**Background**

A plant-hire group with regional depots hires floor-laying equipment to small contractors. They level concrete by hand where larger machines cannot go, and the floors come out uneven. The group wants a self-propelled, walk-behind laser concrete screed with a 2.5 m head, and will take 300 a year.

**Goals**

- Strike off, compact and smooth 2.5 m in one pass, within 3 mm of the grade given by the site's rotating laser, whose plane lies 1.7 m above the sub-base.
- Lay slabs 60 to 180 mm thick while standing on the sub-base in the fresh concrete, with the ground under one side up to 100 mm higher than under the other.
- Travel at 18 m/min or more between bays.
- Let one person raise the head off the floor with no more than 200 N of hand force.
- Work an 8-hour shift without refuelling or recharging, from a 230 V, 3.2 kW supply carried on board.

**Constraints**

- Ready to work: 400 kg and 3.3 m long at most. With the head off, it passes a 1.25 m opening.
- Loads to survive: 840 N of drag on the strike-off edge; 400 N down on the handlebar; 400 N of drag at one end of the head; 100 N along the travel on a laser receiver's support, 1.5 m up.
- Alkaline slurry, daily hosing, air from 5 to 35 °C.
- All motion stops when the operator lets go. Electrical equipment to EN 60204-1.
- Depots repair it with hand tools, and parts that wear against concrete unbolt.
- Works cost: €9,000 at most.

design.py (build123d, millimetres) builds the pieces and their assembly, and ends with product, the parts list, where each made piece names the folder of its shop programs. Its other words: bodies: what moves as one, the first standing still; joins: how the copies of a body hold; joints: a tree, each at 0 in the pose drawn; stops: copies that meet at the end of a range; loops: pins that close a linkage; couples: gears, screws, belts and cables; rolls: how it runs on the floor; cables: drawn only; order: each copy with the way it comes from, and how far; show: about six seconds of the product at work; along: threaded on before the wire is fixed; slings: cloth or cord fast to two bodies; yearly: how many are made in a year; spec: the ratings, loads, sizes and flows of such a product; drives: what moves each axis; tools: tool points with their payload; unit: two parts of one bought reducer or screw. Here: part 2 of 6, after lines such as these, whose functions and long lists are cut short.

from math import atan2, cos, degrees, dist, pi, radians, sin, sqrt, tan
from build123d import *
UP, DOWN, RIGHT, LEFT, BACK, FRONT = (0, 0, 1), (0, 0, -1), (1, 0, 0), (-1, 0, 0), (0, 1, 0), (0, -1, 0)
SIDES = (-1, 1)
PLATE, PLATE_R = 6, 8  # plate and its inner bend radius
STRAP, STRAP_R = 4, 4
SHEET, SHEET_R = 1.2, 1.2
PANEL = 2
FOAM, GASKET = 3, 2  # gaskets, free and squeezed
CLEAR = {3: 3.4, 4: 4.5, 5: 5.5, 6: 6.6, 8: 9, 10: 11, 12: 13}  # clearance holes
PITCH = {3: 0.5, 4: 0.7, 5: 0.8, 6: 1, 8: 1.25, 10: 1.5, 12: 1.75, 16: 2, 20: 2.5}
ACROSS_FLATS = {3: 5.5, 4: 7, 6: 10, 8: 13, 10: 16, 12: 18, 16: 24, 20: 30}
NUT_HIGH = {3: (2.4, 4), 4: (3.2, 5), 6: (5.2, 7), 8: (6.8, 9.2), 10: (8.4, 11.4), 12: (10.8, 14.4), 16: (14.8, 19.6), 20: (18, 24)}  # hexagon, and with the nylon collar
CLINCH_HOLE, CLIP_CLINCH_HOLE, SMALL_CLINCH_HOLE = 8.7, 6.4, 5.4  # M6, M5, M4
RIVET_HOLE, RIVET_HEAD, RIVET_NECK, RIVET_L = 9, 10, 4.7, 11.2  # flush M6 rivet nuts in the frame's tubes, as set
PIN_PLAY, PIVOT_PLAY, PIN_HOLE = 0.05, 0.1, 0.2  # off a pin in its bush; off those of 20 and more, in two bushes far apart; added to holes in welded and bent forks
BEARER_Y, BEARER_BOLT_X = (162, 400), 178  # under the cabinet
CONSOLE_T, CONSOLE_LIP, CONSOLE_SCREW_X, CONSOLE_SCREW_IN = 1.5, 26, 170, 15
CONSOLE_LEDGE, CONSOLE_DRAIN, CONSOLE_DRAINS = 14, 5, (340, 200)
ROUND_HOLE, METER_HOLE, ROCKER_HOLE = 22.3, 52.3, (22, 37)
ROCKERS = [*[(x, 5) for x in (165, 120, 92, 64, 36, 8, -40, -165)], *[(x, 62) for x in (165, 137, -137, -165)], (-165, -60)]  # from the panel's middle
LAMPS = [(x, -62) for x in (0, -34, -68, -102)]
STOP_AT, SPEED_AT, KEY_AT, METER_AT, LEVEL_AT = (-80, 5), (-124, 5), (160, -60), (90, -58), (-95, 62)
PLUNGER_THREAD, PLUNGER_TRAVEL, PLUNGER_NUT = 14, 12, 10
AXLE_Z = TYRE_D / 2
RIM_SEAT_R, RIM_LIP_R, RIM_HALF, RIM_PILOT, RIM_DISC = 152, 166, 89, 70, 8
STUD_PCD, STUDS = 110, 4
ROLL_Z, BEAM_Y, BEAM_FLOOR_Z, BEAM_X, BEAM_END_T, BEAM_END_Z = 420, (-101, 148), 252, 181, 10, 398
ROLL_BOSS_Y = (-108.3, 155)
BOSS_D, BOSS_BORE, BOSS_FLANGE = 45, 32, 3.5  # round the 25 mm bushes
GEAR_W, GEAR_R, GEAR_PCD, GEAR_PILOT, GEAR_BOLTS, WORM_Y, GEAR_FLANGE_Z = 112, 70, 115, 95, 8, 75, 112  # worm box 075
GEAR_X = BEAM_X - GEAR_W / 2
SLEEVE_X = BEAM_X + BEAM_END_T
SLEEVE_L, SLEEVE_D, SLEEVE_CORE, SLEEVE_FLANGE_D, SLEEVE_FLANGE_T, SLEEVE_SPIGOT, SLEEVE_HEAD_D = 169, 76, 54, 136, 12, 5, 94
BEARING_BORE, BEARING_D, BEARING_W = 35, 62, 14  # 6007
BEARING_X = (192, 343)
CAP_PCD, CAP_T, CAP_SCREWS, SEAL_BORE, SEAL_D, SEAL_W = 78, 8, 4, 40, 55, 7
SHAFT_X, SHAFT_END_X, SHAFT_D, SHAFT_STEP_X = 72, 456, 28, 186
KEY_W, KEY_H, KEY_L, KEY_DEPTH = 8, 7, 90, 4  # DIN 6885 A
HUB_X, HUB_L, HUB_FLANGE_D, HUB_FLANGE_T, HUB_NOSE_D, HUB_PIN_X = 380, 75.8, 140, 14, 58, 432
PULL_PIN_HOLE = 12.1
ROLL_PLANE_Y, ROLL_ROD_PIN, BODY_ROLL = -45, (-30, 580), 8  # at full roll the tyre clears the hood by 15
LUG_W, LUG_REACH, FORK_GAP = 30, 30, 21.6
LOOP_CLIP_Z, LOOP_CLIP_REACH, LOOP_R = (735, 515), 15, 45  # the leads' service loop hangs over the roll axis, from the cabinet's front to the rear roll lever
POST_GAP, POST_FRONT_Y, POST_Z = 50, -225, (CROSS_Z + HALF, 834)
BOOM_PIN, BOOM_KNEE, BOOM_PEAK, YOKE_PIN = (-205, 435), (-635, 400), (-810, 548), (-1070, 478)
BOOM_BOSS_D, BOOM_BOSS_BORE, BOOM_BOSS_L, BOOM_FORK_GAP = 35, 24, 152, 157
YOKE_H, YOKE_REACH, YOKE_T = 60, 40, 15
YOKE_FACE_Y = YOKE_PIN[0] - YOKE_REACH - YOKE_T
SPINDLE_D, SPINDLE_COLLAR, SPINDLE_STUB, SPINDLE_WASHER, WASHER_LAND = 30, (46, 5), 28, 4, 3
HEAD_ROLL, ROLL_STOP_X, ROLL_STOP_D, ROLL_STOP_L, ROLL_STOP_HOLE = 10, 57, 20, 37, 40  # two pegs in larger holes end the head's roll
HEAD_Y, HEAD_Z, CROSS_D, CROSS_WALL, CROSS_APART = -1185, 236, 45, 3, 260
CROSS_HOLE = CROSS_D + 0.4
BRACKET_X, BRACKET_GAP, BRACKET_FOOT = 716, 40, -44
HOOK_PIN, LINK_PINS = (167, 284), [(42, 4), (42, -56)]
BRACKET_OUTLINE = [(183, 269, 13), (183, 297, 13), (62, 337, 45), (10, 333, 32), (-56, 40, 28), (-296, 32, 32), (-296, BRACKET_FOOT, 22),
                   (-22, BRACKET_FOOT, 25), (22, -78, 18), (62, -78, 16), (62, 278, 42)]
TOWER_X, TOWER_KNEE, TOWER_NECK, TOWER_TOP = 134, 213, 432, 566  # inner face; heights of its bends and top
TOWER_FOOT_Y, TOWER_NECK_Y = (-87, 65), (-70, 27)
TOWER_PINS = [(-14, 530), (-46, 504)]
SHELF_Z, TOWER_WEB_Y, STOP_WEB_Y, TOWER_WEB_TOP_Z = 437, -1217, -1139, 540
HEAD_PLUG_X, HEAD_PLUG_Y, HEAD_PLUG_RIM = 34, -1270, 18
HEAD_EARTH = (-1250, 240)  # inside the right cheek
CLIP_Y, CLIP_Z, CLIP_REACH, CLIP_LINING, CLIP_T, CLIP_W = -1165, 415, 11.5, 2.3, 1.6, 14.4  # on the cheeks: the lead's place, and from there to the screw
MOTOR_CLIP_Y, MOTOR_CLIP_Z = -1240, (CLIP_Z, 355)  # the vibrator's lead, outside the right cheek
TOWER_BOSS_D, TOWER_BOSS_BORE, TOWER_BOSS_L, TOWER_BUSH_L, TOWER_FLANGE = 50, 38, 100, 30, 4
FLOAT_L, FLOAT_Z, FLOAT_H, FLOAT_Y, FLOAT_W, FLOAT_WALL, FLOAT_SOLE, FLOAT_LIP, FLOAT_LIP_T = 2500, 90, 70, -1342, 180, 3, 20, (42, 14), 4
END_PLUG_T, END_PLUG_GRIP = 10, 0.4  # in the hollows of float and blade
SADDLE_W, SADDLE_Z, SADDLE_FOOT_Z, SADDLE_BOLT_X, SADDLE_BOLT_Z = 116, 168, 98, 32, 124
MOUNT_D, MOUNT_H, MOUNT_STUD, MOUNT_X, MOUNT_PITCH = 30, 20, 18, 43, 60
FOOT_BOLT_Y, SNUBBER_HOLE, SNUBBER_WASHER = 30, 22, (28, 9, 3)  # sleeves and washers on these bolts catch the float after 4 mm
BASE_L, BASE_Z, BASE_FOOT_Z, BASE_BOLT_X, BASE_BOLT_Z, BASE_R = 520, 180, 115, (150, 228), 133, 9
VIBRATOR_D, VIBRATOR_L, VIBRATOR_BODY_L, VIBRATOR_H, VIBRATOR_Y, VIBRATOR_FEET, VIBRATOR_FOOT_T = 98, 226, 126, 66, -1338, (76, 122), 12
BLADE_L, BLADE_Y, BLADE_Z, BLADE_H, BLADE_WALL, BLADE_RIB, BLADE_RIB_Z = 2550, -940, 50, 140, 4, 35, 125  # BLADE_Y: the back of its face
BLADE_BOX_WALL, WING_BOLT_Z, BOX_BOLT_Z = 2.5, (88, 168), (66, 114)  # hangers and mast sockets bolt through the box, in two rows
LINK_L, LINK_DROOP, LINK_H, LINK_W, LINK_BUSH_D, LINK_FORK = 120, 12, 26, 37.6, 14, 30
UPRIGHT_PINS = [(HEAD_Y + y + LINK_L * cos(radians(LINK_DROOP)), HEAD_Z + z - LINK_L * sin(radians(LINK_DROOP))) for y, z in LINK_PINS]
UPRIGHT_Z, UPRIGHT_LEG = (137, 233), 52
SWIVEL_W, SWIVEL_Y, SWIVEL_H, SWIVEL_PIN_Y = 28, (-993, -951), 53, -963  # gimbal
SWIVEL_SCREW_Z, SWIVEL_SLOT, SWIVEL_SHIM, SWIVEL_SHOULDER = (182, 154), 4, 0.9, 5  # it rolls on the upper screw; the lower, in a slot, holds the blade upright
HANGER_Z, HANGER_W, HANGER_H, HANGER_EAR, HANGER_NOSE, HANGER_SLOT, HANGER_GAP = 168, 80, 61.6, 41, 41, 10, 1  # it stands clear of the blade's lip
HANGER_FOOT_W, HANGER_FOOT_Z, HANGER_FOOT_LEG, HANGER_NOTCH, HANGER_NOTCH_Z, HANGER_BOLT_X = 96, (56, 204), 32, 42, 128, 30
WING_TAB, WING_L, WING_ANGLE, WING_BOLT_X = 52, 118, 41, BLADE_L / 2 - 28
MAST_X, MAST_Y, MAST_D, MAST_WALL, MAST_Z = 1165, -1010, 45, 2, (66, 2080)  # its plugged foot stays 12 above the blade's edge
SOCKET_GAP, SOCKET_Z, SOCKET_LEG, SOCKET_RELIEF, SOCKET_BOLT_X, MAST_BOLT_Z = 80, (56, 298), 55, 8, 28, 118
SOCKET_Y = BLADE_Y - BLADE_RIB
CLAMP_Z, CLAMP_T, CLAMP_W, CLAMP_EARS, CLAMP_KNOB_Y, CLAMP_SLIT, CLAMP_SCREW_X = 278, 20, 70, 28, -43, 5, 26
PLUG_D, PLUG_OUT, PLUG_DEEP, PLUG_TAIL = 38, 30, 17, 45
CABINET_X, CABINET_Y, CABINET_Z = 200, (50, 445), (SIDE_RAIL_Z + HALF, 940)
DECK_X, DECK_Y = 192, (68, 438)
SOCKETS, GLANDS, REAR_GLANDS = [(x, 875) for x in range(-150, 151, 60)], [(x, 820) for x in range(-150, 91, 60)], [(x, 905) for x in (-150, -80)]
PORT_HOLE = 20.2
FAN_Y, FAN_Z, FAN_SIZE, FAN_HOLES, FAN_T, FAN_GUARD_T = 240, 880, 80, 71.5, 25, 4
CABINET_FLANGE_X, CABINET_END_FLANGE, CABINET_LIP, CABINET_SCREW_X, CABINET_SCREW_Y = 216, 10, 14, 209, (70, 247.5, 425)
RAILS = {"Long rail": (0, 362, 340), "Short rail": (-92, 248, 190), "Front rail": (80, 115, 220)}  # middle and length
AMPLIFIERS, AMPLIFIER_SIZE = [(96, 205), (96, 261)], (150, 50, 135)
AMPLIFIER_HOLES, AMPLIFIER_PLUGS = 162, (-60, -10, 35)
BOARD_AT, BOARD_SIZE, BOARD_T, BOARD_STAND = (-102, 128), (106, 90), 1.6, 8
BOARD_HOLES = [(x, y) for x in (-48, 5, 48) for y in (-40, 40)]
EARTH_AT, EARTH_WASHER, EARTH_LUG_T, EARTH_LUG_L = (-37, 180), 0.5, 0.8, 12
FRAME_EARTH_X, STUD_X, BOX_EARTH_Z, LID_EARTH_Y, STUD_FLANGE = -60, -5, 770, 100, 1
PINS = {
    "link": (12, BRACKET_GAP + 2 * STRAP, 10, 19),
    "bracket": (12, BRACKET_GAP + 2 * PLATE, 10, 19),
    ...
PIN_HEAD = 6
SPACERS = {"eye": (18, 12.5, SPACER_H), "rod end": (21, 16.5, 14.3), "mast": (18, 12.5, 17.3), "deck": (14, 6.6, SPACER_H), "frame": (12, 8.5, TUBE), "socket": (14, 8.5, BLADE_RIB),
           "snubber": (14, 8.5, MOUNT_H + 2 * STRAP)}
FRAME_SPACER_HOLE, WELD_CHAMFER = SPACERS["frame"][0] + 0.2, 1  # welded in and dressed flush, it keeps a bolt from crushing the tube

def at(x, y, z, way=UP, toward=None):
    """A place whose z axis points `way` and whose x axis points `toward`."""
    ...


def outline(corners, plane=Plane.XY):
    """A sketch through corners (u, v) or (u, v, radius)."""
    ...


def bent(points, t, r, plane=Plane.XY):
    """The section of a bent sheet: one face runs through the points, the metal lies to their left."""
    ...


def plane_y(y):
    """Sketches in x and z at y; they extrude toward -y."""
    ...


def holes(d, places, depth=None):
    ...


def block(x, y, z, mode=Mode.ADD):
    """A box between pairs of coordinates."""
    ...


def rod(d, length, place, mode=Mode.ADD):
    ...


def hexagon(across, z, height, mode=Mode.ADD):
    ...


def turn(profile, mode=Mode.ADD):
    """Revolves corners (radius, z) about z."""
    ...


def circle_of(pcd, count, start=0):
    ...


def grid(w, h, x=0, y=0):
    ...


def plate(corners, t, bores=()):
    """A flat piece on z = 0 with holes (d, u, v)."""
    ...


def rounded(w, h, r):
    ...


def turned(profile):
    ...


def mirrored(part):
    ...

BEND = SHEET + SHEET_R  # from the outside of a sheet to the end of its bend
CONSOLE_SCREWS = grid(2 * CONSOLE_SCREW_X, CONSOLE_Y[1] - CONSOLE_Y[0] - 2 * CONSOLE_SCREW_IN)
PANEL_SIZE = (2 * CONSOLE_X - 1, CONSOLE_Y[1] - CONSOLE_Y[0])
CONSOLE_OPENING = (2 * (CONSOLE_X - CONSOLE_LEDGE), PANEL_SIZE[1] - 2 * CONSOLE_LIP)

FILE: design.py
def make_console_ledge():
    """Joins the two lips, so that the gasket lies on a closed rim."""
    return plate([c[:2] for c in rounded(CONSOLE_LEDGE, CONSOLE_OPENING[1], 0)], CONSOLE_T)


def gasket(rim, opening, bores):
    """A frame of foam, drawn before it is squeezed."""
    with BuildPart() as frame:
        add(plate(rim, FOAM, bores))
        extrude(outline(opening), FOAM, mode=Mode.SUBTRACT)
    return frame.part


CONSOLE_GASKET = dict(rim=rounded(PANEL_SIZE[0], PANEL_SIZE[1] - 4 * CONSOLE_T, 4), opening=rounded(*CONSOLE_OPENING, 3), bores=[(CLEAR[6], *p) for p in CONSOLE_SCREWS])


def make_console_gasket():
    return gasket(**CONSOLE_GASKET)


def make_switch_panel():
    with BuildPart() as panel:
        with BuildSketch():
            RectangleRounded(*PANEL_SIZE, 4)
            with Locations(*ROCKERS):
                Rectangle(*ROCKER_HOLE, mode=Mode.SUBTRACT)
        extrude(amount=PANEL)
        holes(ROUND_HOLE, [*LAMPS, STOP_AT, SPEED_AT, KEY_AT])
        holes(METER_HOLE, [METER_AT])
        holes(CLEAR[6], CONSOLE_SCREWS)
    return panel.part


# ---------------------------------------------------------------- axle beam and wheel drives

def make_axle_trough():
    """Origin in the middle of the axle."""
    low, roll = BEAM_FLOOR_Z - AXLE_Z, ROLL_Z - AXLE_Z
    with BuildPart() as trough:
        extrude(bent([(BEAM_Y[0], roll + 31), (BEAM_Y[0], low), (BEAM_Y[1], low), (BEAM_Y[1], roll + 31)], STRAP, STRAP_R, Plane.YZ), BEAM_X, both=True)
        extrude(outline([(-BEAM_X, low), (BEAM_X, low), (BEAM_X, 20), (70, 40, 40), (28, roll + 31, 25), (-28, roll + 31, 25), (-70, 40, 40), (-BEAM_X, 20)], Plane.XZ), 200, both=True, mode=Mode.INTERSECT)
        holes(BOSS_D + 0.4, [at(0, 0, roll, BACK)])
        holes(12, [(0, 0, low)], 6)  # drain
    return trough.part


GEAR_HOLES = circle_of(GEAR_PCD, GEAR_BOLTS, 22.5)


def axle_end_outline():
    low, top = BEAM_FLOOR_Z - AXLE_Z - 2, BEAM_END_Z - AXLE_Z
    return [(BEAM_Y[0] - 5, low, 10), (BEAM_Y[1] + 5, low, 10), (BEAM_Y[1] + 5, 25, 10), (45, top, 40), (-45, top, 40), (BEAM_Y[0] - 5, 25, 10)]


def make_axle_end():
    return plate(axle_end_outline(), BEAM_END_T, [(GEAR_PILOT, 0, 0), *[(CLEAR[8], *p) for p in GEAR_HOLES]])


def make_roll_lever():
    """Both are alike; the rear one's tapped hole takes the clips of the servo leads."""
    x, z = ROLL_ROD_PIN[0], ROLL_ROD_PIN[1] - ROLL_Z
    with BuildPart() as lever:
        extrude(outline([(-36, -33, 30), (36, -33, 30), (34, 20, 30), (x + 15, z + 16, 14), (x - 17, z + 16, 14)]), PLATE)
        holes(BOSS_D + 0.4, [(0, 0)])
        holes(12 + PIN_HOLE, [(x, z)])
        holes(5, [(0, LOOP_CLIP_Z[1] - ROLL_Z)])
    return lever.part


BOSSES = {"Axle boss": (BOSS_D, BOSS_BORE, ROLL_BOSS_Y[1] - ROLL_BOSS_Y[0]), "Tower boss": (TOWER_BOSS_D, TOWER_BOSS_BORE, TOWER_BOSS_L), "Boom boss": (BOOM_BOSS_D, BOOM_BOSS_BORE, BOOM_BOSS_L)}
BOSS_LEAD_IN, BOSS_CHAMFER = 0.5, 1


def bush_boss(d, bore, length):
    """A thick tube for a bush at each end. Its bore is finished after welding, so both seats are round and in line."""
    near = [(bore / 2, BOSS_LEAD_IN), (bore / 2 + BOSS_LEAD_IN, 0), (d / 2 - BOSS_CHAMFER, 0), (d / 2, BOSS_CHAMFER)]
    return turned(near + [(r, length - z) for r, z in near[::-1]])


def make_axle_boss():
    return bush_boss(*BOSSES["Axle boss"])


def make_tower_boss():
    return bush_boss(*BOSSES["Tower boss"])


def make_boom_boss():
    return bush_boss(*BOSSES["Boom boss"])


SEAT_Z = (BEARING_X[0] + BEARING_W - SLEEVE_X, BEARING_X[1] - SLEEVE_X)  # the shoulders behind the two bearings
SLEEVE_HEAD_Z = SLEEVE_L - 22
SLEEVE_WAIST = [(SLEEVE_D / 2, SLEEVE_FLANGE_T, 5), (SLEEVE_D / 2, SLEEVE_HEAD_Z - 14), (SLEEVE_HEAD_D / 2, SLEEVE_HEAD_Z)]
SLEEVE_PILOT = [(GEAR_PILOT / 2 - 1, -SLEEVE_SPIGOT), (GEAR_PILOT / 2 - 0.1, 1 - SLEEVE_SPIGOT), (GEAR_PILOT / 2 - 0.1, 0), (SLEEVE_FLANGE_D / 2, 0), (SLEEVE_FLANGE_D / 2, SLEEVE_FLANGE_T)]
SLEEVE_SEAT = BEARING_D / 2 - 0.008  # M7
SLEEVE_SEATS = [[(SLEEVE_SEAT + 1, end), (SLEEVE_SEAT, end + way), (SLEEVE_SEAT, z), (SLEEVE_CORE / 2, z)] for end, way, z in ((-SLEEVE_SPIGOT, 1, SEAT_Z[0]), (SLEEVE_L, -1, SEAT_Z[1]))]
SLEEVE_TAP = 12


def make_bearing_sleeve():
    """Origin on the flange's seat."""
    with BuildPart() as sleeve:
        turn([*SLEEVE_PILOT, *SLEEVE_WAIST, (SLEEVE_HEAD_D / 2, SLEEVE_L), *SLEEVE_SEATS[1], *SLEEVE_SEATS[0][::-1]])
        holes(CLEAR[8], GEAR_HOLES, SLEEVE_FLANGE_T)
        holes(5, [(*p, SLEEVE_L) for p in circle_of(CAP_PCD, CAP_SCREWS, 45)], SLEEVE_TAP)
    return sleeve.part


CAP_SPIGOT = SLEEVE_X + SLEEVE_L - BEARING_X[1] - BEARING_W
CAP_INNER = [(BEARING_D / 2 - 0.5, -CAP_SPIGOT), (BEARING_D / 2 - 0.05, 0.5 - CAP_SPIGOT), (BEARING_D / 2 - 0.05, 0), (SLEEVE_HEAD_D / 2, 0)]
CAP_RIM = [(SLEEVE_HEAD_D / 2 - 1, CAP_T), (SLEEVE_HEAD_D / 2, CAP_T - 1)]
CAP_BORE = [(SEAL_D / 2 + 0.5, CAP_T), (SEAL_D / 2, CAP_T - 0.5), (SEAL_D / 2, CAP_T - SEAL_W), (SEAL_D / 2 - 2, CAP_T - SEAL_W), (SEAL_D / 2 - 2, -CAP_SPIGOT)]


def make_end_cap():
    with BuildPart() as cap:
        turn([*CAP_INNER, *CAP_RIM[::-1], *CAP_BORE])
        holes(CLEAR[5], circle_of(CAP_PCD, CAP_SCREWS, 45))
    return cap.part


# Along the wheel shaft, from its inner end
SHAFT_L = SHAFT_END_X - SHAFT_X
SHAFT_STEP, SHAFT_GROOVE, SHAFT_COLLAR = SHAFT_STEP_X - SHAFT_X, BEARING_X[0] - SHAFT_X, (BEARING_X[1] + BEARING_W - SHAFT_X, HUB_X - SHAFT_X)
SHAFT_KEY, SHAFT_TAP = GEAR_X - SHAFT_X, 15
CIRCLIP_GROOVE, CIRCLIP_SLOT, CIRCLIP_T = 33, 1.6, 1.5  # DIN 471 35


SHAFT_SEAT, SHAFT_GEAR_SEAT = BEARING_BORE / 2 + 0.004, SHAFT_D / 2 - 0.015  # k5, f7
SHAFT_WAIST = [(SHAFT_SEAT, SHAFT_GROOVE + BEARING_W), (SHAFT_SEAT - 0.3, SHAFT_GROOVE + BEARING_W + 2), (SHAFT_SEAT - 0.3, SHAFT_COLLAR[0] - BEARING_W - 2), (SHAFT_SEAT, SHAFT_COLLAR[0] - BEARING_W)]
SHAFT_INNER = [(SHAFT_D / 2 - 1, 0), (SHAFT_GEAR_SEAT, 1), (SHAFT_GEAR_SEAT, SHAFT_STEP), (SHAFT_SEAT - 1, SHAFT_STEP), (SHAFT_SEAT, SHAFT_STEP + 1)]
SHAFT_SEAL = [(SHAFT_SEAT, SHAFT_COLLAR[0]), (SEAL_BORE / 2, SHAFT_COLLAR[0]), (SEAL_BORE / 2, SHAFT_COLLAR[1] - 2)]
SHAFT_OUTER = [(SEAL_BORE / 2 - 1, SHAFT_COLLAR[1]), ((BEARING_BORE - PIN_PLAY) / 2, SHAFT_COLLAR[1]), ((BEARING_BORE - PIN_PLAY) / 2, SHAFT_L - 1), (BEARING_BORE / 2 - 1, SHAFT_L)]


def make_wheel_shaft():
    groove = [(SHAFT_SEAT, SHAFT_GROOVE - CIRCLIP_SLOT), (CIRCLIP_GROOVE / 2, SHAFT_GROOVE - CIRCLIP_SLOT), (CIRCLIP_GROOVE / 2, SHAFT_GROOVE), (SHAFT_SEAT, SHAFT_GROOVE)]
    with BuildPart() as shaft:
        turn([(0, 0), *SHAFT_INNER, *groove, *SHAFT_WAIST, *SHAFT_SEAL, *SHAFT_OUTER, (0, SHAFT_L)])
        with BuildSketch(Plane((0, SHAFT_D / 2 - KEY_DEPTH, SHAFT_KEY), UP, BACK)):
            SlotOverall(KEY_L, KEY_W)
        extrude(amount=KEY_H, mode=Mode.SUBTRACT)
        holes(PULL_PIN_HOLE, [at(0, 0, HUB_PIN_X - SHAFT_X, BACK)])
        holes(8, [(0, 0, SHAFT_L)], SHAFT_TAP)
    return shaft.part


HUB_PILOT_Z = HUB_FLANGE_T + RIM_DISC + 2
HUB_OUTSIDE = [(HUB_NOSE_D / 2 - 1, HUB_L), (HUB_NOSE_D / 2, HUB_L - 1), (HUB_NOSE_D / 2, HUB_PILOT_Z), (RIM_PILOT / 2 - 1, HUB_PILOT_Z), (RIM_PILOT / 2 - 0.1, HUB_PILOT_Z - 1),
               (RIM_PILOT / 2 - 0.1, HUB_FLANGE_T), (HUB_FLANGE_D / 2 - 1, HUB_FLANGE_T), (HUB_FLANGE_D / 2, HUB_FLANGE_T - 1)]
HUB_RIM = [(HUB_FLANGE_D / 2 - 1, 0), (HUB_FLANGE_D / 2, 1)]
HUB_BORE = [(BEARING_BORE / 2 + 0.5, 0), (BEARING_BORE / 2, 0.5), (BEARING_BORE / 2, HUB_L)]


def make_wheel_hub():
    with BuildPart() as hub:
        turn([*HUB_OUTSIDE, *HUB_RIM[::-1], *HUB_BORE])
        holes(10, circle_of(STUD_PCD, STUDS, 45))
        holes(PULL_PIN_HOLE, [at(0, 0, HUB_PIN_X - HUB_X, BACK)])
    return hub.part


def make_hub_washer():
    with BuildPart() as washer:
        rod(50, STRAP, at(0, 0, 0))
        holes(CLEAR[8], [(0, 0)])
    return washer.part


# ---------------------------------------------------------------- pins and spacers

def pin_shape(d, grip, m, washer=0):
    """Along a pin from under its head: the shoulder that its nut seats on, the relief's start behind a washer's land, the thread's start and the tip."""
    relief = grip + (WASHER_LAND if washer else 0)
    return grip, relief, relief + max(2.5, 1.6 * PITCH[m]), grip + washer + NUT_HIGH[m][1] + 2


def shank(d, grip, m, washer=0):
    shoulder, relief, start, tip = pin_shape(d, grip, m, washer)
    r, root, lead = (d - (PIVOT_PLAY if d >= 20 else PIN_PLAY)) / 2, m / 2 - 0.75 * PITCH[m], 0.75 * PITCH[m]
    land = [(m / 2, -shoulder), (m / 2, -relief)] if washer else []
    return [(r, 0), (r, 0.4 - shoulder), (r - 0.4, -shoulder), *land, (root, -relief), (root, -start), (m / 2, -start), (m / 2, lead - tip), (m / 2 - lead, -tip), (0, -tip)]


def headed_pin(kind):
    d, grip, m, across = PINS[kind]
    with BuildPart() as pin:
        hexagon(across, 0, PIN_HEAD)
        turn([(0, 0), *shank(d, grip, m)])
    return pin.part


def make_link_pin():
    return headed_pin("link")


def make_bracket_pin():
    return headed_pin("bracket")


def make_fork_pin():
    return headed_pin("fork")


def make_post_pin():
    return headed_pin("post")


def make_leg_pin():
    return headed_pin("leg")


def make_mast_pin():
    return headed_pin("mast")


def make_freewheel_pin():
    return headed_pin("freewheel")


def make_top_link_pin():
    return headed_pin("top link")


def make_boom_pin():
    return headed_pin("boom")


def make_roll_pin():
    return headed_pin("roll")


SPINDLE_GRIP = TOWER_BOSS_L + 2 * TOWER_FLANGE + 0.3  # with end play
SPINDLE_SHANK = (SPINDLE_D, SPINDLE_GRIP, 20, SPINDLE_WASHER)


def make_spindle():
    """Welded into the yoke; origin on the collar's thrust face."""
    r, t = SPINDLE_COLLAR[0] / 2, SPINDLE_COLLAR[1]
    return turned([(0, t + YOKE_T), (SPINDLE_STUB / 2, t + YOKE_T), (SPINDLE_STUB / 2, t), (r, t), (r, 0), *shank(*SPINDLE_SHANK)])


def sleeve(kind):
    d, bore, length = SPACERS[kind]
    return turned([(bore / 2, 0), (d / 2, 0), (d / 2, length), (bore / 2, length)])


def make_eye_spacer():
    return sleeve("eye")


def make_rod_end_spacer():
    return sleeve("rod end")


def make_mast_spacer():
    return sleeve("mast")


def make_deck_spacer():
    return sleeve("deck")


def make_frame_spacer():
    with BuildPart() as spacer:
        add(sleeve("frame"))
        chamfer(spacer.edges().filter_by(GeomType.CIRCLE).group_by(SortBy.RADIUS)[-1], WELD_CHAMFER)
    return spacer.part


def make_socket_spacer():
    return sleeve("socket")


def make_snubber():
    return sleeve("snubber")


# ---------------------------------------------------------------- head

def make_yoke_bar():
    """Carries the whole head on its spindle, and 750 N m when an end of the blade catches."""
    w, h = BOOM_FORK_GAP / 2, YOKE_H / 2
    return plate([(-w, -h), (w, -h), (w, h), (-w, h)], YOKE_T, [(SPINDLE_STUB + 0.4, 0, 0), *[(ROLL_STOP_D + 0.4, s * ROLL_STOP_X, 0) for s in SIDES]])


def make_yoke_ear():
    """Origin on its pin; it ends short of the bar's face, for the weld."""
    end, h = YOKE_FACE_Y - YOKE_PIN[0] + PLATE, YOKE_H / 2
    return plate([(end, -h), (26, -h, 26), (26, h, 26), (end, h)], PLATE, [(20 + PIN_HOLE, 0, 0)])


def make_roll_stop():
    with BuildPart() as peg:
        rod(ROLL_STOP_D, ROLL_STOP_L, at(0, 0, 0))
    return peg.part


def make_side_plate():
    """The links' holes are reamed in line after welding, which holds the blade upright within a degree."""
    return plate(BRACKET_OUTLINE, PLATE, [(CROSS_HOLE, 0, 0), (CROSS_HOLE, -CROSS_APART, 0), (12 + PIN_HOLE, *HOOK_PIN), *[(12, *p) for p in LINK_PINS]])


def make_bracket_foot():
    """Lies between two side plates."""
    w = BRACKET_GAP / 2
    return plate([(-w, -70), (w, -70), (w, 70), (-w, 70)], PLATE, [(CLEAR[8], 0, s * FOOT_BOLT_Y) for s in SIDES])


def tower_cheek():
    """Origin where the inner cross tube meets the middle plane."""
    neck, (rear, front), (top_rear, top_front) = POST_GAP / 2, TOWER_FOOT_Y, TOWER_NECK_Y
    lean = Vector(neck - TOWER_X, 0, TOWER_NECK - TOWER_KNEE)
    slope = Plane((TOWER_X, 0, TOWER_KNEE), BACK, (lean.Z, 0, -lean.X))
    top_r = (top_front - top_rear) / 2 - 0.5
    with BuildPart() as cheek:
        extrude(bent([(neck, TOWER_TOP), (neck, TOWER_NECK), (TOWER_X, TOWER_KNEE), (TOWER_X, -60)], PLATE, PLATE_R, plane_y(front)), front + CROSS_APART + 40)
        extrude(outline([(front, TOWER_NECK - 8), (front, -12, 20), (28, -40, 20), (-CROSS_APART - 33, -33, 32), (-CROSS_APART - 33, 33, 32), (rear, 36, 35), (rear, TOWER_NECK - 8),
                         (top_rear, TOWER_NECK - 8), (top_rear, TOWER_TOP, top_r), (top_front, TOWER_TOP, top_r), (top_front, TOWER_NECK - 8)], Plane.YZ), 200, both=True, mode=Mode.INTERSECT)
        for wide, narrow in ((front, top_front), (rear, top_rear)):  # the leaning part narrows
            extrude(outline([(wide, 6), (narrow, lean.length - 12), (narrow, lean.length), (wide, lean.length)], slope), 20, both=True, mode=Mode.SUBTRACT)
        holes(CROSS_HOLE, [at(0, y, 0, RIGHT) for y in (0, -CROSS_APART)])
        holes(16 + PIN_HOLE, [at(0, *p, RIGHT) for p in TOWER_PINS])
        holes(5, [at(0, CLIP_Y - CLIP_REACH - HEAD_Y, CLIP_Z - HEAD_Z, RIGHT)])
    return cheek.part


def make_left_tower_cheek():
    return mirrored(tower_cheek())


def make_right_tower_cheek():
    """Tapped for the clips of the vibrator's lead and for the head's earth screw."""
    with BuildPart() as cheek:
        add(tower_cheek())
        holes(5, [at(0, MOTOR_CLIP_Y - CLIP_REACH - HEAD_Y, z - HEAD_Z, RIGHT) for z in MOTOR_CLIP_Z])
        holes(4, [at(0, HEAD_EARTH[0] - HEAD_Y, HEAD_EARTH[1] - HEAD_Z, RIGHT)])
    return cheek.part


def make_tower_shelf():
    rear, front = TOWER_FOOT_Y[0] + 6, TOWER_FOOT_Y[1] - 8
    return plate([(-TOWER_X, rear), (TOWER_X, rear), (TOWER_X, front), (-TOWER_X, front)], STRAP)


def web(bores=()):
    """Stands on the shelf between the leaning cheeks; origin on the roll axis."""
    low, knee, top = SHELF_Z - YOKE_PIN[1], HEAD_Z + TOWER_KNEE - YOKE_PIN[1], TOWER_WEB_TOP_Z - YOKE_PIN[1]
    x = TOWER_X - (top - knee) * (TOWER_X - POST_GAP / 2) / (TOWER_NECK - TOWER_KNEE)
    half = [(TOWER_X - 5, low), (TOWER_X, low + 5), (TOWER_X, knee, PLATE_R), (x, top)]
    return plate(half + [(-c[0], *c[1:]) for c in half[::-1]], STRAP, [(TOWER_BOSS_D + 0.4, 0, 0), *bores])


def make_tower_web():
    return web()


def make_stop_web():
    return web([(ROLL_STOP_HOLE, s * ROLL_STOP_X, 0) for s in SIDES])


def make_plug_shelf():
    """Carries the three sealed couplers at which the head comes off; origin under the middle one."""
    x, rear = HEAD_PLUG_X + HEAD_PLUG_RIM, TOWER_WEB_Y - HEAD_PLUG_Y
    return plate([(-x, rear), (-x, -HEAD_PLUG_RIM, 12), (x, -HEAD_PLUG_RIM, 12), (x, rear)], STRAP, [(PORT_HOLE, k * HEAD_PLUG_X, 0) for k in (-1, 0, 1)])


MOUNTS = [(s * MOUNT_X, k * MOUNT_PITCH) for s in SIDES for k in (-1, 0, 1)]


def make_mount_plate():
    return plate(rounded(SADDLE_W, 2 * MOUNT_PITCH + 36, 8), STRAP, [(CLEAR[8], *p) for p in (*MOUNTS, (0, -FOOT_BOLT_Y), (0, FOOT_BOLT_Y))])


def make_float_bracket():
    """Origin in the middle of its top."""
    y, low = FLOAT_W / 2 + STRAP, SADDLE_FOOT_Z - SADDLE_Z
    with BuildPart() as bracket:
        extrude(bent([(y, low + 8), (y, 0), (-y, 0), (-y, low)], STRAP, STRAP_R, Plane.YZ), SADDLE_W / 2, both=True)
        holes(CLEAR[8], MOUNTS, 6)
        holes(SNUBBER_HOLE, [(0, s * FOOT_BOLT_Y) for s in SIDES], 6)
        holes(CLEAR[8], [at(s * SADDLE_BOLT_X, 0, SADDLE_BOLT_Z - SADDLE_Z, BACK) for s in SIDES])
    return bracket.part


def make_vibrator_base():
    """Origin in the middle of its top."""
    y, low = FLOAT_W / 2 - FLOAT_WALL, BASE_FOOT_Z - BASE_Z
    with BuildPart() as base:
        extrude(bent([(y, low), (y, 0), (-y, 0), (-y, low)], PLATE, BASE_R, Plane.YZ), BASE_L / 2, both=True)
        holes(CLEAR[8], grid(*VIBRATOR_FEET, 0, VIBRATOR_Y - FLOAT_Y), 8)
        holes(CLEAR[8], [at(s * x, 0, BASE_BOLT_Z - BASE_Z, BACK) for s in SIDES for x in BASE_BOLT_X])
    return base.part


FLOAT_HOLLOW = ((FLOAT_W - 3 * FLOAT_WALL) / 2, FLOAT_SOLE - 2 * FLOAT_WALL)
FLOAT_HOLLOWS = [(s * (FLOAT_HOLLOW[0] + FLOAT_WALL) / 2, FLOAT_SOLE / 2) for s in SIDES]


def float_section():
    """Outline and hollows, (y, z) from the middle of the sole: a channel with a rising lip ahead of it and a step inside its leading wall.

    The sole is a closed box of two cells, which bears the vibrator's twist
    """
    y, t, sole, wall, (reach, rise) = FLOAT_W / 2, FLOAT_LIP_T, FLOAT_SOLE, FLOAT_WALL, FLOAT_LIP
    ramp = y + reach - rise / tan(radians(30))
    return ([(-y, 0), (ramp, 0), (y + reach, rise), (y + reach - t / 2, rise + 0.87 * t), (ramp - 0.27 * t, t), (y, t), (y, FLOAT_H), (y - wall, FLOAT_H), (y - wall, sole + 2), (y - 30, sole + 2),
             (y - 33, sole), (wall - y, sole), (wall - y, FLOAT_H), (-y, FLOAT_H)],
            [[(u + c[0], v + c[1]) for c in rounded(*FLOAT_HOLLOW, 0)] for u, v in FLOAT_HOLLOWS])


def blade_section():
    """Outline and hollow, (y, z) from the foot of the face's back. The closed box carries the masts to the hangers; its sole is relieved."""
    t, wall, rib = BLADE_WALL, BLADE_BOX_WALL, BLADE_RIB_Z - BLADE_Z
    return ([(t, 0), (t, BLADE_H), (0, BLADE_H), (0, rib), (-BLADE_RIB, rib), (-BLADE_RIB, 3)],
            [(0, 3), (0, rib - wall), (wall - BLADE_RIB, rib - wall), (wall - BLADE_RIB, 3 + wall)])


SADDLE_BOLTS = [s * BRACKET_X + k * SADDLE_BOLT_X for s in SIDES for k in SIDES]
BASE_BOLTS = [s * x for s in SIDES for x in BASE_BOLT_X]
HANGER_BOLTS = [(s * BRACKET_X + k * HANGER_BOLT_X, z) for s in SIDES for k in SIDES for z in BOX_BOLT_Z]
SOCKET_BOLTS = [(s * MAST_X + k * SOCKET_BOLT_X, z) for s in SIDES for k in SIDES for z in BOX_BOLT_Z]
SOCKET_SPACER_HOLE = SPACERS["socket"][0] + 0.2
WING_BOLTS = [(s * WING_BOLT_X, z) for s in SIDES for z in WING_BOLT_Z]


def make_float():
    section, hollows = float_section()
    with BuildPart() as beam:
        extrude(outline(section, Plane.YZ), FLOAT_L / 2, both=True)
        for hollow in hollows:
            extrude(outline(hollow, Plane.YZ), FLOAT_L / 2, both=True, mode=Mode.SUBTRACT)
        holes(CLEAR[8], [*[at(x, 0, SADDLE_BOLT_Z - FLOAT_Z, BACK) for x in SADDLE_BOLTS], *[at(x, 0, BASE_BOLT_Z - FLOAT_Z, BACK) for x in BASE_BOLTS]], FLOAT_W)
    return beam.part


def make_blade():
    with BuildPart() as blade:
        for corners, mode in zip(blade_section(), (Mode.ADD, Mode.SUBTRACT)):
            extrude(outline(corners, Plane.YZ), BLADE_L / 2, both=True, mode=mode)
        holes(SOCKET_SPACER_HOLE, [at(x, -BLADE_RIB, z - BLADE_Z, FRONT) for x, z in HANGER_BOLTS + SOCKET_BOLTS], 10)
        holes(CLEAR[8], [at(x, 0, z - BLADE_Z, BACK) for x, z in HANGER_BOLTS + SOCKET_BOLTS + WING_BOLTS], 10)
    return blade.part


BLADE_PLUG = [(y + i * END_PLUG_GRIP, z + j * END_PLUG_GRIP) for (y, z), (i, j) in zip(blade_section()[1], ((1, -1), (1, 1), (-1, 1), (-1, -1)))]


def make_blade_plug():
    """Pressed into an end of the blade's hollow, it keeps the concrete out."""
    return plate(BLADE_PLUG, END_PLUG_T)


FLOAT_PLUG = [c[:2] for c in rounded(*(size + 2 * END_PLUG_GRIP for size in FLOAT_HOLLOW[::-1]), 0)]


def make_float_plug():
    """Pressed into an end of one of the sole's cells."""
    return plate(FLOAT_PLUG, END_PLUG_T)


def fork_outline():
    return outline([(LINK_L - LINK_FORK, -FORK_GAP / 2, 5.5), (LINK_L + LINK_H, -FORK_GAP / 2), (LINK_L + LINK_H, FORK_GAP / 2), (LINK_L - LINK_FORK, FORK_GAP / 2, 5.5)])

def make_parallel_link():
    """Origin on the rear pin, x toward the forked end."""
    with BuildPart() as link:
        with BuildSketch():
            with Locations((LINK_L / 2, 0)):
                SlotCenterToCenter(LINK_L, LINK_H)
        extrude(amount=LINK_W / 2, both=True)
        extrude(Plane.XZ * fork_outline(), LINK_H, both=True, mode=Mode.SUBTRACT)
        holes(LINK_BUSH_D, [(0, 0), (LINK_L, 0)])
    return link.part


UPRIGHT_Y = SWIVEL_Y[0] - (SWIVEL_SHIM + SWIVEL_SHOULDER - STRAP) / 2


def make_upright():
    """Origin on the face of its web, at the swivel's upper screw."""
    x, (low, top) = BRACKET_GAP / 2 + STRAP, (z - SWIVEL_SCREW_Z[0] for z in UPRIGHT_Z)
    with BuildPart() as upright:
        extrude(bent([(x, -UPRIGHT_LEG), (x, 0), (-x, 0), (-x, -UPRIGHT_LEG)], STRAP, STRAP_R, Plane.XY.offset(low)), top - low)
        extrude(outline([(0, low), (0, top), (-UPRIGHT_LEG, top, 14), (-UPRIGHT_LEG, low, 14)], Plane.YZ), x, both=True, mode=Mode.INTERSECT)
        holes(12, [at(0, y - UPRIGHT_Y, z - SWIVEL_SCREW_Z[0], RIGHT) for y, z in UPRIGHT_PINS])  # reamed in line
        holes(12.1, [at(0, 0, 0, BACK)], 10)
        with BuildSketch(Plane.XZ):
            with Locations((0, SWIVEL_SCREW_Z[1] - SWIVEL_SCREW_Z[0])):
                SlotOverall(12.5 + SWIVEL_SLOT, 12.5)
        extrude(amount=STRAP, mode=Mode.SUBTRACT)
    return upright.part


SWIVEL_TAP = 14


def swivel_outline():
    w, (rear, front) = SWIVEL_W / 2, (y - SWIVEL_PIN_Y for y in SWIVEL_Y)
    return outline([(-w, rear, 1), (w, rear, 1), (w, front, 8), (-w, front, 8)])


def make_swivel():
    """Origin in the middle of its upright bore."""
    with BuildPart() as swivel:
        extrude(swivel_outline(), SWIVEL_H / 2, both=True)
        holes(12, [(0, 0)])
        holes(10, [at(0, SWIVEL_Y[0] - SWIVEL_PIN_Y, z - HANGER_Z, BACK) for z in SWIVEL_SCREW_Z], SWIVEL_TAP)
    return swivel.part


def hanger(slot):
    """The fork for the swivel's pin. The shoulders of its ears are welded to the hanger foot."""
    h, w, nose, shoulder = HANGER_H / 2, HANGER_W / 2, HANGER_NOSE / 2, -BLADE_RIB
    half = [(w, 0), (w, shoulder), (nose, shoulder), (nose, -HANGER_EAR, 4)]
    with BuildPart() as piece:
        extrude(bent([(-HANGER_EAR, -h), (-HANGER_GAP, -h), (-HANGER_GAP, h), (-HANGER_EAR, h)], STRAP, STRAP_R, Plane.YZ), w, both=True)
        extrude(outline(half + [(-c[0], *c[1:]) for c in half[::-1]]), h, both=True, mode=Mode.INTERSECT)
        with BuildSketch():
            with Locations((0, SWIVEL_PIN_Y - BLADE_Y)):
                SlotOverall(12 + PIN_HOLE + slot, 12 + PIN_HOLE) if slot else Circle(12 / 2)  # the hole is reamed in line after welding
        extrude(amount=h, both=True, mode=Mode.SUBTRACT)
    return piece.part


def make_blade_hanger():
    return hanger(0)


def make_slotted_hanger():
    return hanger(HANGER_SLOT)


def make_hanger_foot():
    """A channel on the back of the blade's box, notched for the swivel; origin at the foot of its back.

    A knock of 100 N on a mast turns the blade by one degree, and the masts sway at 4 Hz, above the tyre lugs' 3
    """
    x, h, notch, leg = HANGER_FOOT_W / 2, HANGER_FOOT_Z[1] - HANGER_FOOT_Z[0], HANGER_NOTCH_Z - HANGER_FOOT_Z[0], HANGER_FOOT_LEG
    with BuildPart() as foot:
        extrude(bent([(x, -leg), (x, 0), (-x, 0), (-x, -leg)], STRAP, STRAP_R), h)
        extrude(outline([(0, 0), (0, h), (-20, h, 6), (-leg, notch + 20, 40), (-leg, SOCKET_RELIEF, 10), (-10, 0)], Plane.YZ), x, both=True, mode=Mode.INTERSECT)
        extrude(outline([(-HANGER_NOTCH / 2, h), (-HANGER_NOTCH / 2, notch, 5), (HANGER_NOTCH / 2, notch, 5), (HANGER_NOTCH / 2, h)], Plane.XZ), STRAP, mode=Mode.SUBTRACT)
        holes(CLEAR[8], [at(s * HANGER_BOLT_X, 0, z - HANGER_FOOT_Z[0], BACK) for s in SIDES for z in BOX_BOLT_Z], 6)
    return foot.part


def make_right_wing():
    """Origin at the foot of the blade's end, on its face."""
    way = (cos(radians(WING_ANGLE)), sin(radians(WING_ANGLE)))
    with BuildPart() as wing:
        extrude(bent([(-WING_TAB, 0), (2, 0), (2 + WING_L * way[0], WING_L * way[1])], STRAP, STRAP_R), BLADE_H)
        extrude(outline([(WING_L - 28, 0), (WING_L + 1, 0), (WING_L + 1, 29)], Plane((2, 0, 0), (*way, 0), (way[1], -way[0], 0))), 10, both=True, mode=Mode.SUBTRACT)
        holes(CLEAR[8], [at(WING_BOLT_X - BLADE_L / 2, 0, z - BLADE_Z, BACK) for z in WING_BOLT_Z], 6)
    return wing.part


def make_left_wing():
    return mirrored(make_right_wing())


def make_mast_socket():
    """Origin at the foot of its back."""
    x, h = SOCKET_GAP / 2 + STRAP, SOCKET_Z[1] - SOCKET_Z[0]
    with BuildPart() as socket:
        extrude(bent([(x, -SOCKET_LEG), (x, 0), (-x, 0), (-x, -SOCKET_LEG)], STRAP, STRAP_R), h)
        extrude(outline([(0, 0), (0, h), (-38, h, 6), (-SOCKET_LEG, h - 70, 40), (-SOCKET_LEG, SOCKET_RELIEF, 14), (-10, 0)], Plane.YZ), x, both=True, mode=Mode.INTERSECT)
        holes(CLEAR[8], [at(s * SOCKET_BOLT_X, 0, z - SOCKET_Z[0], BACK) for s in SIDES for z in BOX_BOLT_Z], 6)
        holes(CLEAR[6], [at(s * CLAMP_SCREW_X, 0, CLAMP_Z + CLAMP_T / 2 - SOCKET_Z[0], BACK) for s in SIDES], 6)
        holes(12.5, [at(0, MAST_Y - SOCKET_Y, MAST_BOLT_Z - SOCKET_Z[0], RIGHT)])
    return socket.part


CLAMP_BACK, CLAMP_TIP, CLAMP_BORE, CLAMP_TAP = SOCKET_Y - STRAP - MAST_Y, CLAMP_KNOB_Y - 11, MAST_D + 0.2, 14


def clamp_outline():
    w, ear = CLAMP_W / 2, CLAMP_EARS / 2
    half = [(w, CLAMP_BACK, 1), (w, 8, 20), (25, -21, 25), (ear, -28, 7), (ear, CLAMP_TIP, 4)]
    return outline(half + [(-c[0], *c[1:]) for c in half[::-1]])


def make_mast_clamp():
    """A slit collar; origin under its bore."""
    with BuildPart() as clamp:
        extrude(clamp_outline(), CLAMP_T)
        holes(CLAMP_BORE, [(0, 0)])
        block((-CLAMP_SLIT / 2, CLAMP_SLIT / 2), (CLAMP_TIP, 0), (0, CLAMP_T), Mode.SUBTRACT)
        holes(8, [at(0, CLAMP_KNOB_Y, CLAMP_T / 2, RIGHT)])
        rod(CLEAR[8], CLAMP_EARS, at(0, CLAMP_KNOB_Y, CLAMP_T / 2, RIGHT), Mode.SUBTRACT)
        holes(6, [at(s * CLAMP_SCREW_X, CLAMP_BACK, CLAMP_T / 2, BACK) for s in SIDES], CLAMP_TAP)
    return clamp.part


# ---------------------------------------------------------------- cabinet; its pieces share the machine's x and y

DECK_BOLTS = [(s * BEARER_BOLT_X, y) for s in SIDES for y in BEARER_Y]
RAIL_SCREWS = [(x + s * (length / 2 - 15), y) for x, y, length in RAILS.values() for s in SIDES]
AMPLIFIER_SCREWS = [(x + s * AMPLIFIER_HOLES / 2, y) for x, y in AMPLIFIERS for s in SIDES]
DECK_NUTS = [*RAIL_SCREWS, *AMPLIFIER_SCREWS, EARTH_AT]
CABINET_SCREWS = [(s * CABINET_SCREW_X, y) for s in SIDES for y in CABINET_SCREW_Y]
BOARD_SCREWS = [(BOARD_AT[0] + x, BOARD_AT[1] + y) for x, y in BOARD_HOLES]


CABINET_H, CABINET_MID_Y = CABINET_Z[1] - CABINET_Z[0], sum(CABINET_Y) / 2
CABINET_RIM = (2 * CABINET_FLANGE_X, CABINET_Y[1] - CABINET_Y[0] + 2 * CABINET_END_FLANGE)


def make_cabinet():
    """Floor and sides; the two ends are welded on with closed seams."""
    x, (front, rear), top = CABINET_X, CABINET_Y, CABINET_H - SHEET
    with BuildPart() as box:
        extrude(bent([(-CABINET_FLANGE_X, top), (-x, top), (-x, 0), (x, 0), (x, top), (CABINET_FLANGE_X, top)], SHEET, SHEET_R, plane_y(rear - SHEET)), rear - front - 2 * SHEET)
        holes(CLEAR[6], DECK_BOLTS, 3)
        holes(FAN_SIZE - 4, [at(0, FAN_Y, FAN_Z - CABINET_Z[0], RIGHT)])
        holes(CLEAR[5], [at(0, y, z - CABINET_Z[0], RIGHT) for y, z in grid(FAN_HOLES, FAN_HOLES, FAN_Y, FAN_Z)])
        holes(SMALL_CLINCH_HOLE, [(*p, CABINET_H) for p in CABINET_SCREWS], 3)
    return box.part


def cabinet_end(side, ports):
    """The front (-1) or the back (1); origin at the foot of its outer face."""
    top = CABINET_H - SHEET
    with BuildPart() as end:
        extrude(bent([(side * CABINET_END_FLANGE, top), (0, top), (0, 0)][::-side], SHEET, SHEET_R, Plane.YZ), CABINET_FLANGE_X, both=True)
        for s in SIDES:
            block((s * CABINET_X, s * CABINET_FLANGE_X), (-SHEET, SHEET), (0, CABINET_H - CABINET_END_FLANGE), Mode.SUBTRACT)
        holes(PORT_HOLE, [at(x, 0, z - CABINET_Z[0], BACK) for x, z in ports], 3)
    return end.part


def make_cabinet_front():
    with BuildPart() as front:
        add(cabinet_end(-1, SOCKETS + GLANDS))
        holes(CLIP_CLINCH_HOLE, [at(0, 0, LOOP_CLIP_Z[0] - CABINET_Z[0], BACK)], 3)
    return front.part


def make_cabinet_back():
    return cabinet_end(1, REAR_GLANDS)


CABINET_GASKET = dict(rim=rounded(*CABINET_RIM, 4), opening=rounded(2 * CABINET_X, CABINET_Y[1] - CABINET_Y[0], 3), bores=[(CLEAR[4], x, y - CABINET_MID_Y) for x, y in CABINET_SCREWS])


def make_cabinet_gasket():
    return gasket(**CABINET_GASKET)


def make_cabinet_lid():
    """Screwed from above, so that breakers and fuses are reached with only the hood's lid off; origin in the middle of its underside."""
    x, y = (size / 2 + BEND + 0.3 for size in CABINET_RIM)
    with BuildPart() as lid:
        extrude(bent([(y, -CABINET_LIP), (y, SHEET), (-y, SHEET), (-y, -CABINET_LIP)], SHEET, SHEET_R, Plane.YZ), x - BEND, both=True)
        extrude(bent([(x, -CABINET_LIP), (x, SHEET), (-x, SHEET), (-x, -CABINET_LIP)], SHEET, SHEET_R, Plane.XZ), y - BEND, both=True)
        holes(CLEAR[4], [(u, v - CABINET_MID_Y) for u, v in CABINET_SCREWS])
    return lid.part


def make_mounting_plate():
    return plate([(-DECK_X, DECK_Y[0], 5), (DECK_X, DECK_Y[0], 5), (DECK_X, DECK_Y[1], 5), (-DECK_X, DECK_Y[1], 5)], PANEL,
                 [*[(CLEAR[6], *p) for p in DECK_BOLTS], *[(SMALL_CLINCH_HOLE, *p) for p in DECK_NUTS], *[(4.2, *p) for p in BOARD_SCREWS]])


def make_relay_board():
    w, h = BOARD_SIZE[0] / 2, BOARD_SIZE[1] / 2
    return plate([(-w, -h), (w, -h), (w, h), (-w, h)], BOARD_T, [(3.2, *p) for p in BOARD_HOLES])


# ---------------------------------------------------------------- standard parts

def screw_shank(m, length):
    lead = 0.5 * PITCH.get(m, 1)
    turn([(0, 0), (m / 2, 0), (m / 2, lead - length), (m / 2 - lead, -length), (0, -length)])


def make_hex_bolt(m, length):
    with BuildPart() as bolt:
        hexagon(ACROSS_FLATS[m], 0, {6: 4, 8: 5.3, 10: 6.4, 12: 7.5}[m])
        screw_shank(m, length)
    return bolt.part


def make_cap_screw(m, length):
    r = {5: 4.25, 6: 5, 8: 6.5}[m]
    with BuildPart() as screw:
        turn([(0, 0), (r, 0), (r, 0.9 * m), (r - 0.1 * m, m), (0, m)])
        hexagon({5: 4, 6: 5, 8: 6}[m], 0.45 * m, m, Mode.SUBTRACT)
        screw_shank(m, length)
    return screw.part


def make_button_screw(m, length):
    r, k = 0.875 * m, 0.55 * m
    with BuildPart() as screw:
        turn([(0, 0), (r, 0), (r, 0.15 * k), (0.85 * r, 0.6 * k, 0.4 * m), (0.42 * r, k), (0, k)])
        hexagon({6: 4, 8: 5}[m], 0.4 * k, k, Mode.SUBTRACT)
        screw_shank(m, length)
    return screw.part


def make_pan_screw(m, length):
    r, k = {3: (2.8, 2.4), 4: (4, 3.1), 4.8: (4.75, 3.9)}[m]
    with BuildPart() as screw:
        turn([(0, 0), (r, 0), (r, 0.5 * k), (0.6 * r, k), (0, k)])
        for w, h in ((r, 0.2 * r), (0.2 * r, r)):
            block((-w / 2, w / 2), (-h / 2, h / 2), (k / 2, k), Mode.SUBTRACT)
        screw_shank(m, length)
    return screw.part


def make_stud(m, length):
    with BuildPart() as stud:
        screw_shank(m, length)
    return stud.part


def make_nut(m, height, across=None):
    with BuildPart() as nut:
        hexagon(across or ACROSS_FLATS[m], 0, height)
        holes(m, [(0, 0)])
    return nut.part


def make_lock_nut(m):
    (hex_high, high), across = NUT_HIGH[m], ACROSS_FLATS[m]
    with BuildPart() as nut:
        hexagon(across, 0, hex_high)
        turn([(0, hex_high), (0.47 * across, hex_high), (0.4 * across, high), (0, high)])
        holes(m, [(0, 0)])
    return nut.part


def ring(d, bore, height, z=0):
    return turned([(bore / 2, z), (d / 2, z), (d / 2, z + height), (bore / 2, z + height)])


def make_clinch_nut():
    return turned([(3, -0.9), (CLINCH_HOLE / 2, -0.9), (CLINCH_HOLE / 2, 0), (5.5, 0), (5.5, 4), (3, 4)])


def make_clip_clinch_nut():
    return turned([(2.5, -0.9), (CLIP_CLINCH_HOLE / 2, -0.9), (CLIP_CLINCH_HOLE / 2, 0), (4.35, 0), (4.35, 2), (2.5, 2)])


def make_small_clinch_nut():
    return turned([(2, -0.9), (SMALL_CLINCH_HOLE / 2, -0.9), (SMALL_CLINCH_HOLE / 2, 0), (3.95, 0), (3.95, 2), (2, 2)])


def make_rivet_nut():
    """Flush with z = 0."""
    r, head = RIVET_HOLE / 2, RIVET_HEAD / 2
    return turned([(3.6, 0), (head, 0), (r, r - head), (r, -RIVET_L), (3, -RIVET_L), (3, -RIVET_NECK), (3.6, -RIVET_NECK)])


def make_bush(bore, d, length, flange, t):
    """Flanged; the flange's underside lies on z = 0."""
    return turned([(bore / 2, t), (flange / 2, t), (flange / 2, 0), (d / 2, 0), (d / 2, t - length + 0.5), (d / 2 - 0.4, t - length), (bore / 2, t - length)])


def make_circlip():
    with BuildPart() as clip:
        add(ring(CIRCLIP_GROOVE + 7.8, CIRCLIP_GROOVE, CIRCLIP_T))
        block((-2.5, 2.5), (-30, 0), (0, CIRCLIP_T), Mode.SUBTRACT)
    return clip.part


def make_key():
    with BuildPart() as key:
        with BuildSketch():
            SlotOverall(KEY_L, KEY_W)
        extrude(amount=KEY_H)
    return key.part


def make_shaft_seal():
    r, rim = SEAL_BORE / 2, SEAL_D / 2
    return turned([(rim, 0), (rim, SEAL_W), (r, SEAL_W), (r, SEAL_W - 0.6), (r + 1.5, SEAL_W - 2), (r, 2), (r + 1.6, 0.4), (r + 2.4, 0.4), (r + 2.4, SEAL_W - 2), (rim - 2, SEAL_W - 2), (rim - 2, 0)])


def make_wing_nut():
    with BuildPart() as nut:
        turn([(0, 0), (10, 0), (8, 13), (0, 13)])
        extrude(outline([(-8, 4), (8, 4), (18, 11), (25, 23), (17, 26), (7, 13), (-7, 13), (-17, 26), (-25, 23), (-18, 11)], Plane.XZ), 2, both=True)
        holes(10, [(0, 0)])
    return nut.part


def make_plunger_body():
    """Origin under its hexagon."""
    with BuildPart() as body:
        hexagon(22, 0, 24)
        rod(20, PLUNGER_THREAD, at(0, 0, 0, DOWN))
        holes(12.06, [(0, 0)])
    return body.part


def make_plunger():
    tip = -PLUNGER_THREAD - PLUNGER_TRAVEL + 1
    return turned([(0, tip), (5, tip), (6, tip + 1), (6, 24.3), (10, 24.3), (10, 36, 4), (16.5, 42, 3), (16.5, 54, 5), (0, 54)])


def make_mains_plug():
    """Angled: its lead leaves along y."""
    with BuildPart() as plug:
        turn([(0, -PLUG_DEEP), (PLUG_D / 2, -PLUG_DEEP), (PLUG_D / 2, PLUG_OUT, 6), (0, PLUG_OUT)])
        rod(16, PLUG_TAIL, at(0, 0, PLUG_OUT / 2, BACK))
    return plug.part


def make_panel_knob(length):
    with BuildPart() as knob:
        turn([(0, 0), (6, 0), (6, 4), (12, 4), (12, 13, 3), (0, 13)])
        holes(5, [(*p, 9) for p in circle_of(27, 6)], 6)
        screw_shank(6, length)
    return knob.part


def make_star_knob():
    with BuildPart() as knob:
        turn([(0, 0), (7, 0), (7, 13), (20, 13), (20, 26, 5), (0, 26)])
        holes(12, [(*p, 20) for p in circle_of(45, 7)], 8)
        screw_shank(8, 30)
    return knob.part


def make_rubber_mount(waist):
    r, tip = MOUNT_D / 2, MOUNT_H + MOUNT_STUD
    return turned([(0, -MOUNT_STUD), (4, -MOUNT_STUD), (4, 0), (r, 0), (r, 2), (waist / 2, MOUNT_H / 2 - 2, 3), (waist / 2, MOUNT_H / 2 + 2, 3), (r, MOUNT_H - 2), (r, MOUNT_H), (4, MOUNT_H), (4, tip), (0, tip)])


def make_tube_plug(d, bore):
    """Its ribs are 3 larger than the bore, but are drawn as they lie, bent back by the tube"""
    r, skirt = bore / 2, bore / 2 - 1.2
    ribs = [p for z in (-2, -5, -8, -11) for p in ((skirt, z), (r, z), (r, z - 0.9), (skirt, z - 0.9))]
    return turned([(0, 4), (d / 2, 4, 2), (d / 2, 0), (skirt, 0), *ribs, (skirt, -14), (skirt - 1.6, -14), (skirt - 1.6, 0), (0, 0)])


def make_grommet(hole, bore, panel, outside, lip):
    r, rim = hole / 2, outside / 2
    return turned([(bore / 2, lip, 0.5), (rim, lip, 0.5), (rim, 0), (r, 0), (r, -panel), (rim, -panel), (rim, -panel - lip, 0.5), (bore / 2, -panel - lip, 0.5)])


def make_earth_lug():
    """The wire leaves along x."""
    with BuildPart() as lug:
        rod(8.5, EARTH_LUG_T, at(0, 0, 0))
        block((0, EARTH_LUG_L - 4), (-1.7, 1.7), (0, EARTH_LUG_T))
        rod(4, 5, at(EARTH_LUG_L, 0, 2, LEFT))
        holes(4.3, [(0, 0)])
    return lug.part


def make_earth_stud():
    return turned([(0, 0), (2.75, 0), (2.75, STUD_FLANGE), (2, STUD_FLANGE), (2, 12), (0, 12)])


def make_lead_clip(lead, reach=CLIP_REACH):
    """Origin under its screw; the lead runs along y."""
    rise = lead / 2 + CLIP_LINING
    with BuildPart() as clip:
        block((-reach, 6), (-6, 6), (0, CLIP_T))
        rod(2 * rise, CLIP_W, at(-reach, -CLIP_W / 2, rise + 0.1, BACK))
        holes(lead + 0.2, [at(-reach, 0, rise, BACK)])
        holes(5.3, [(0, 0)])
    return clip.part
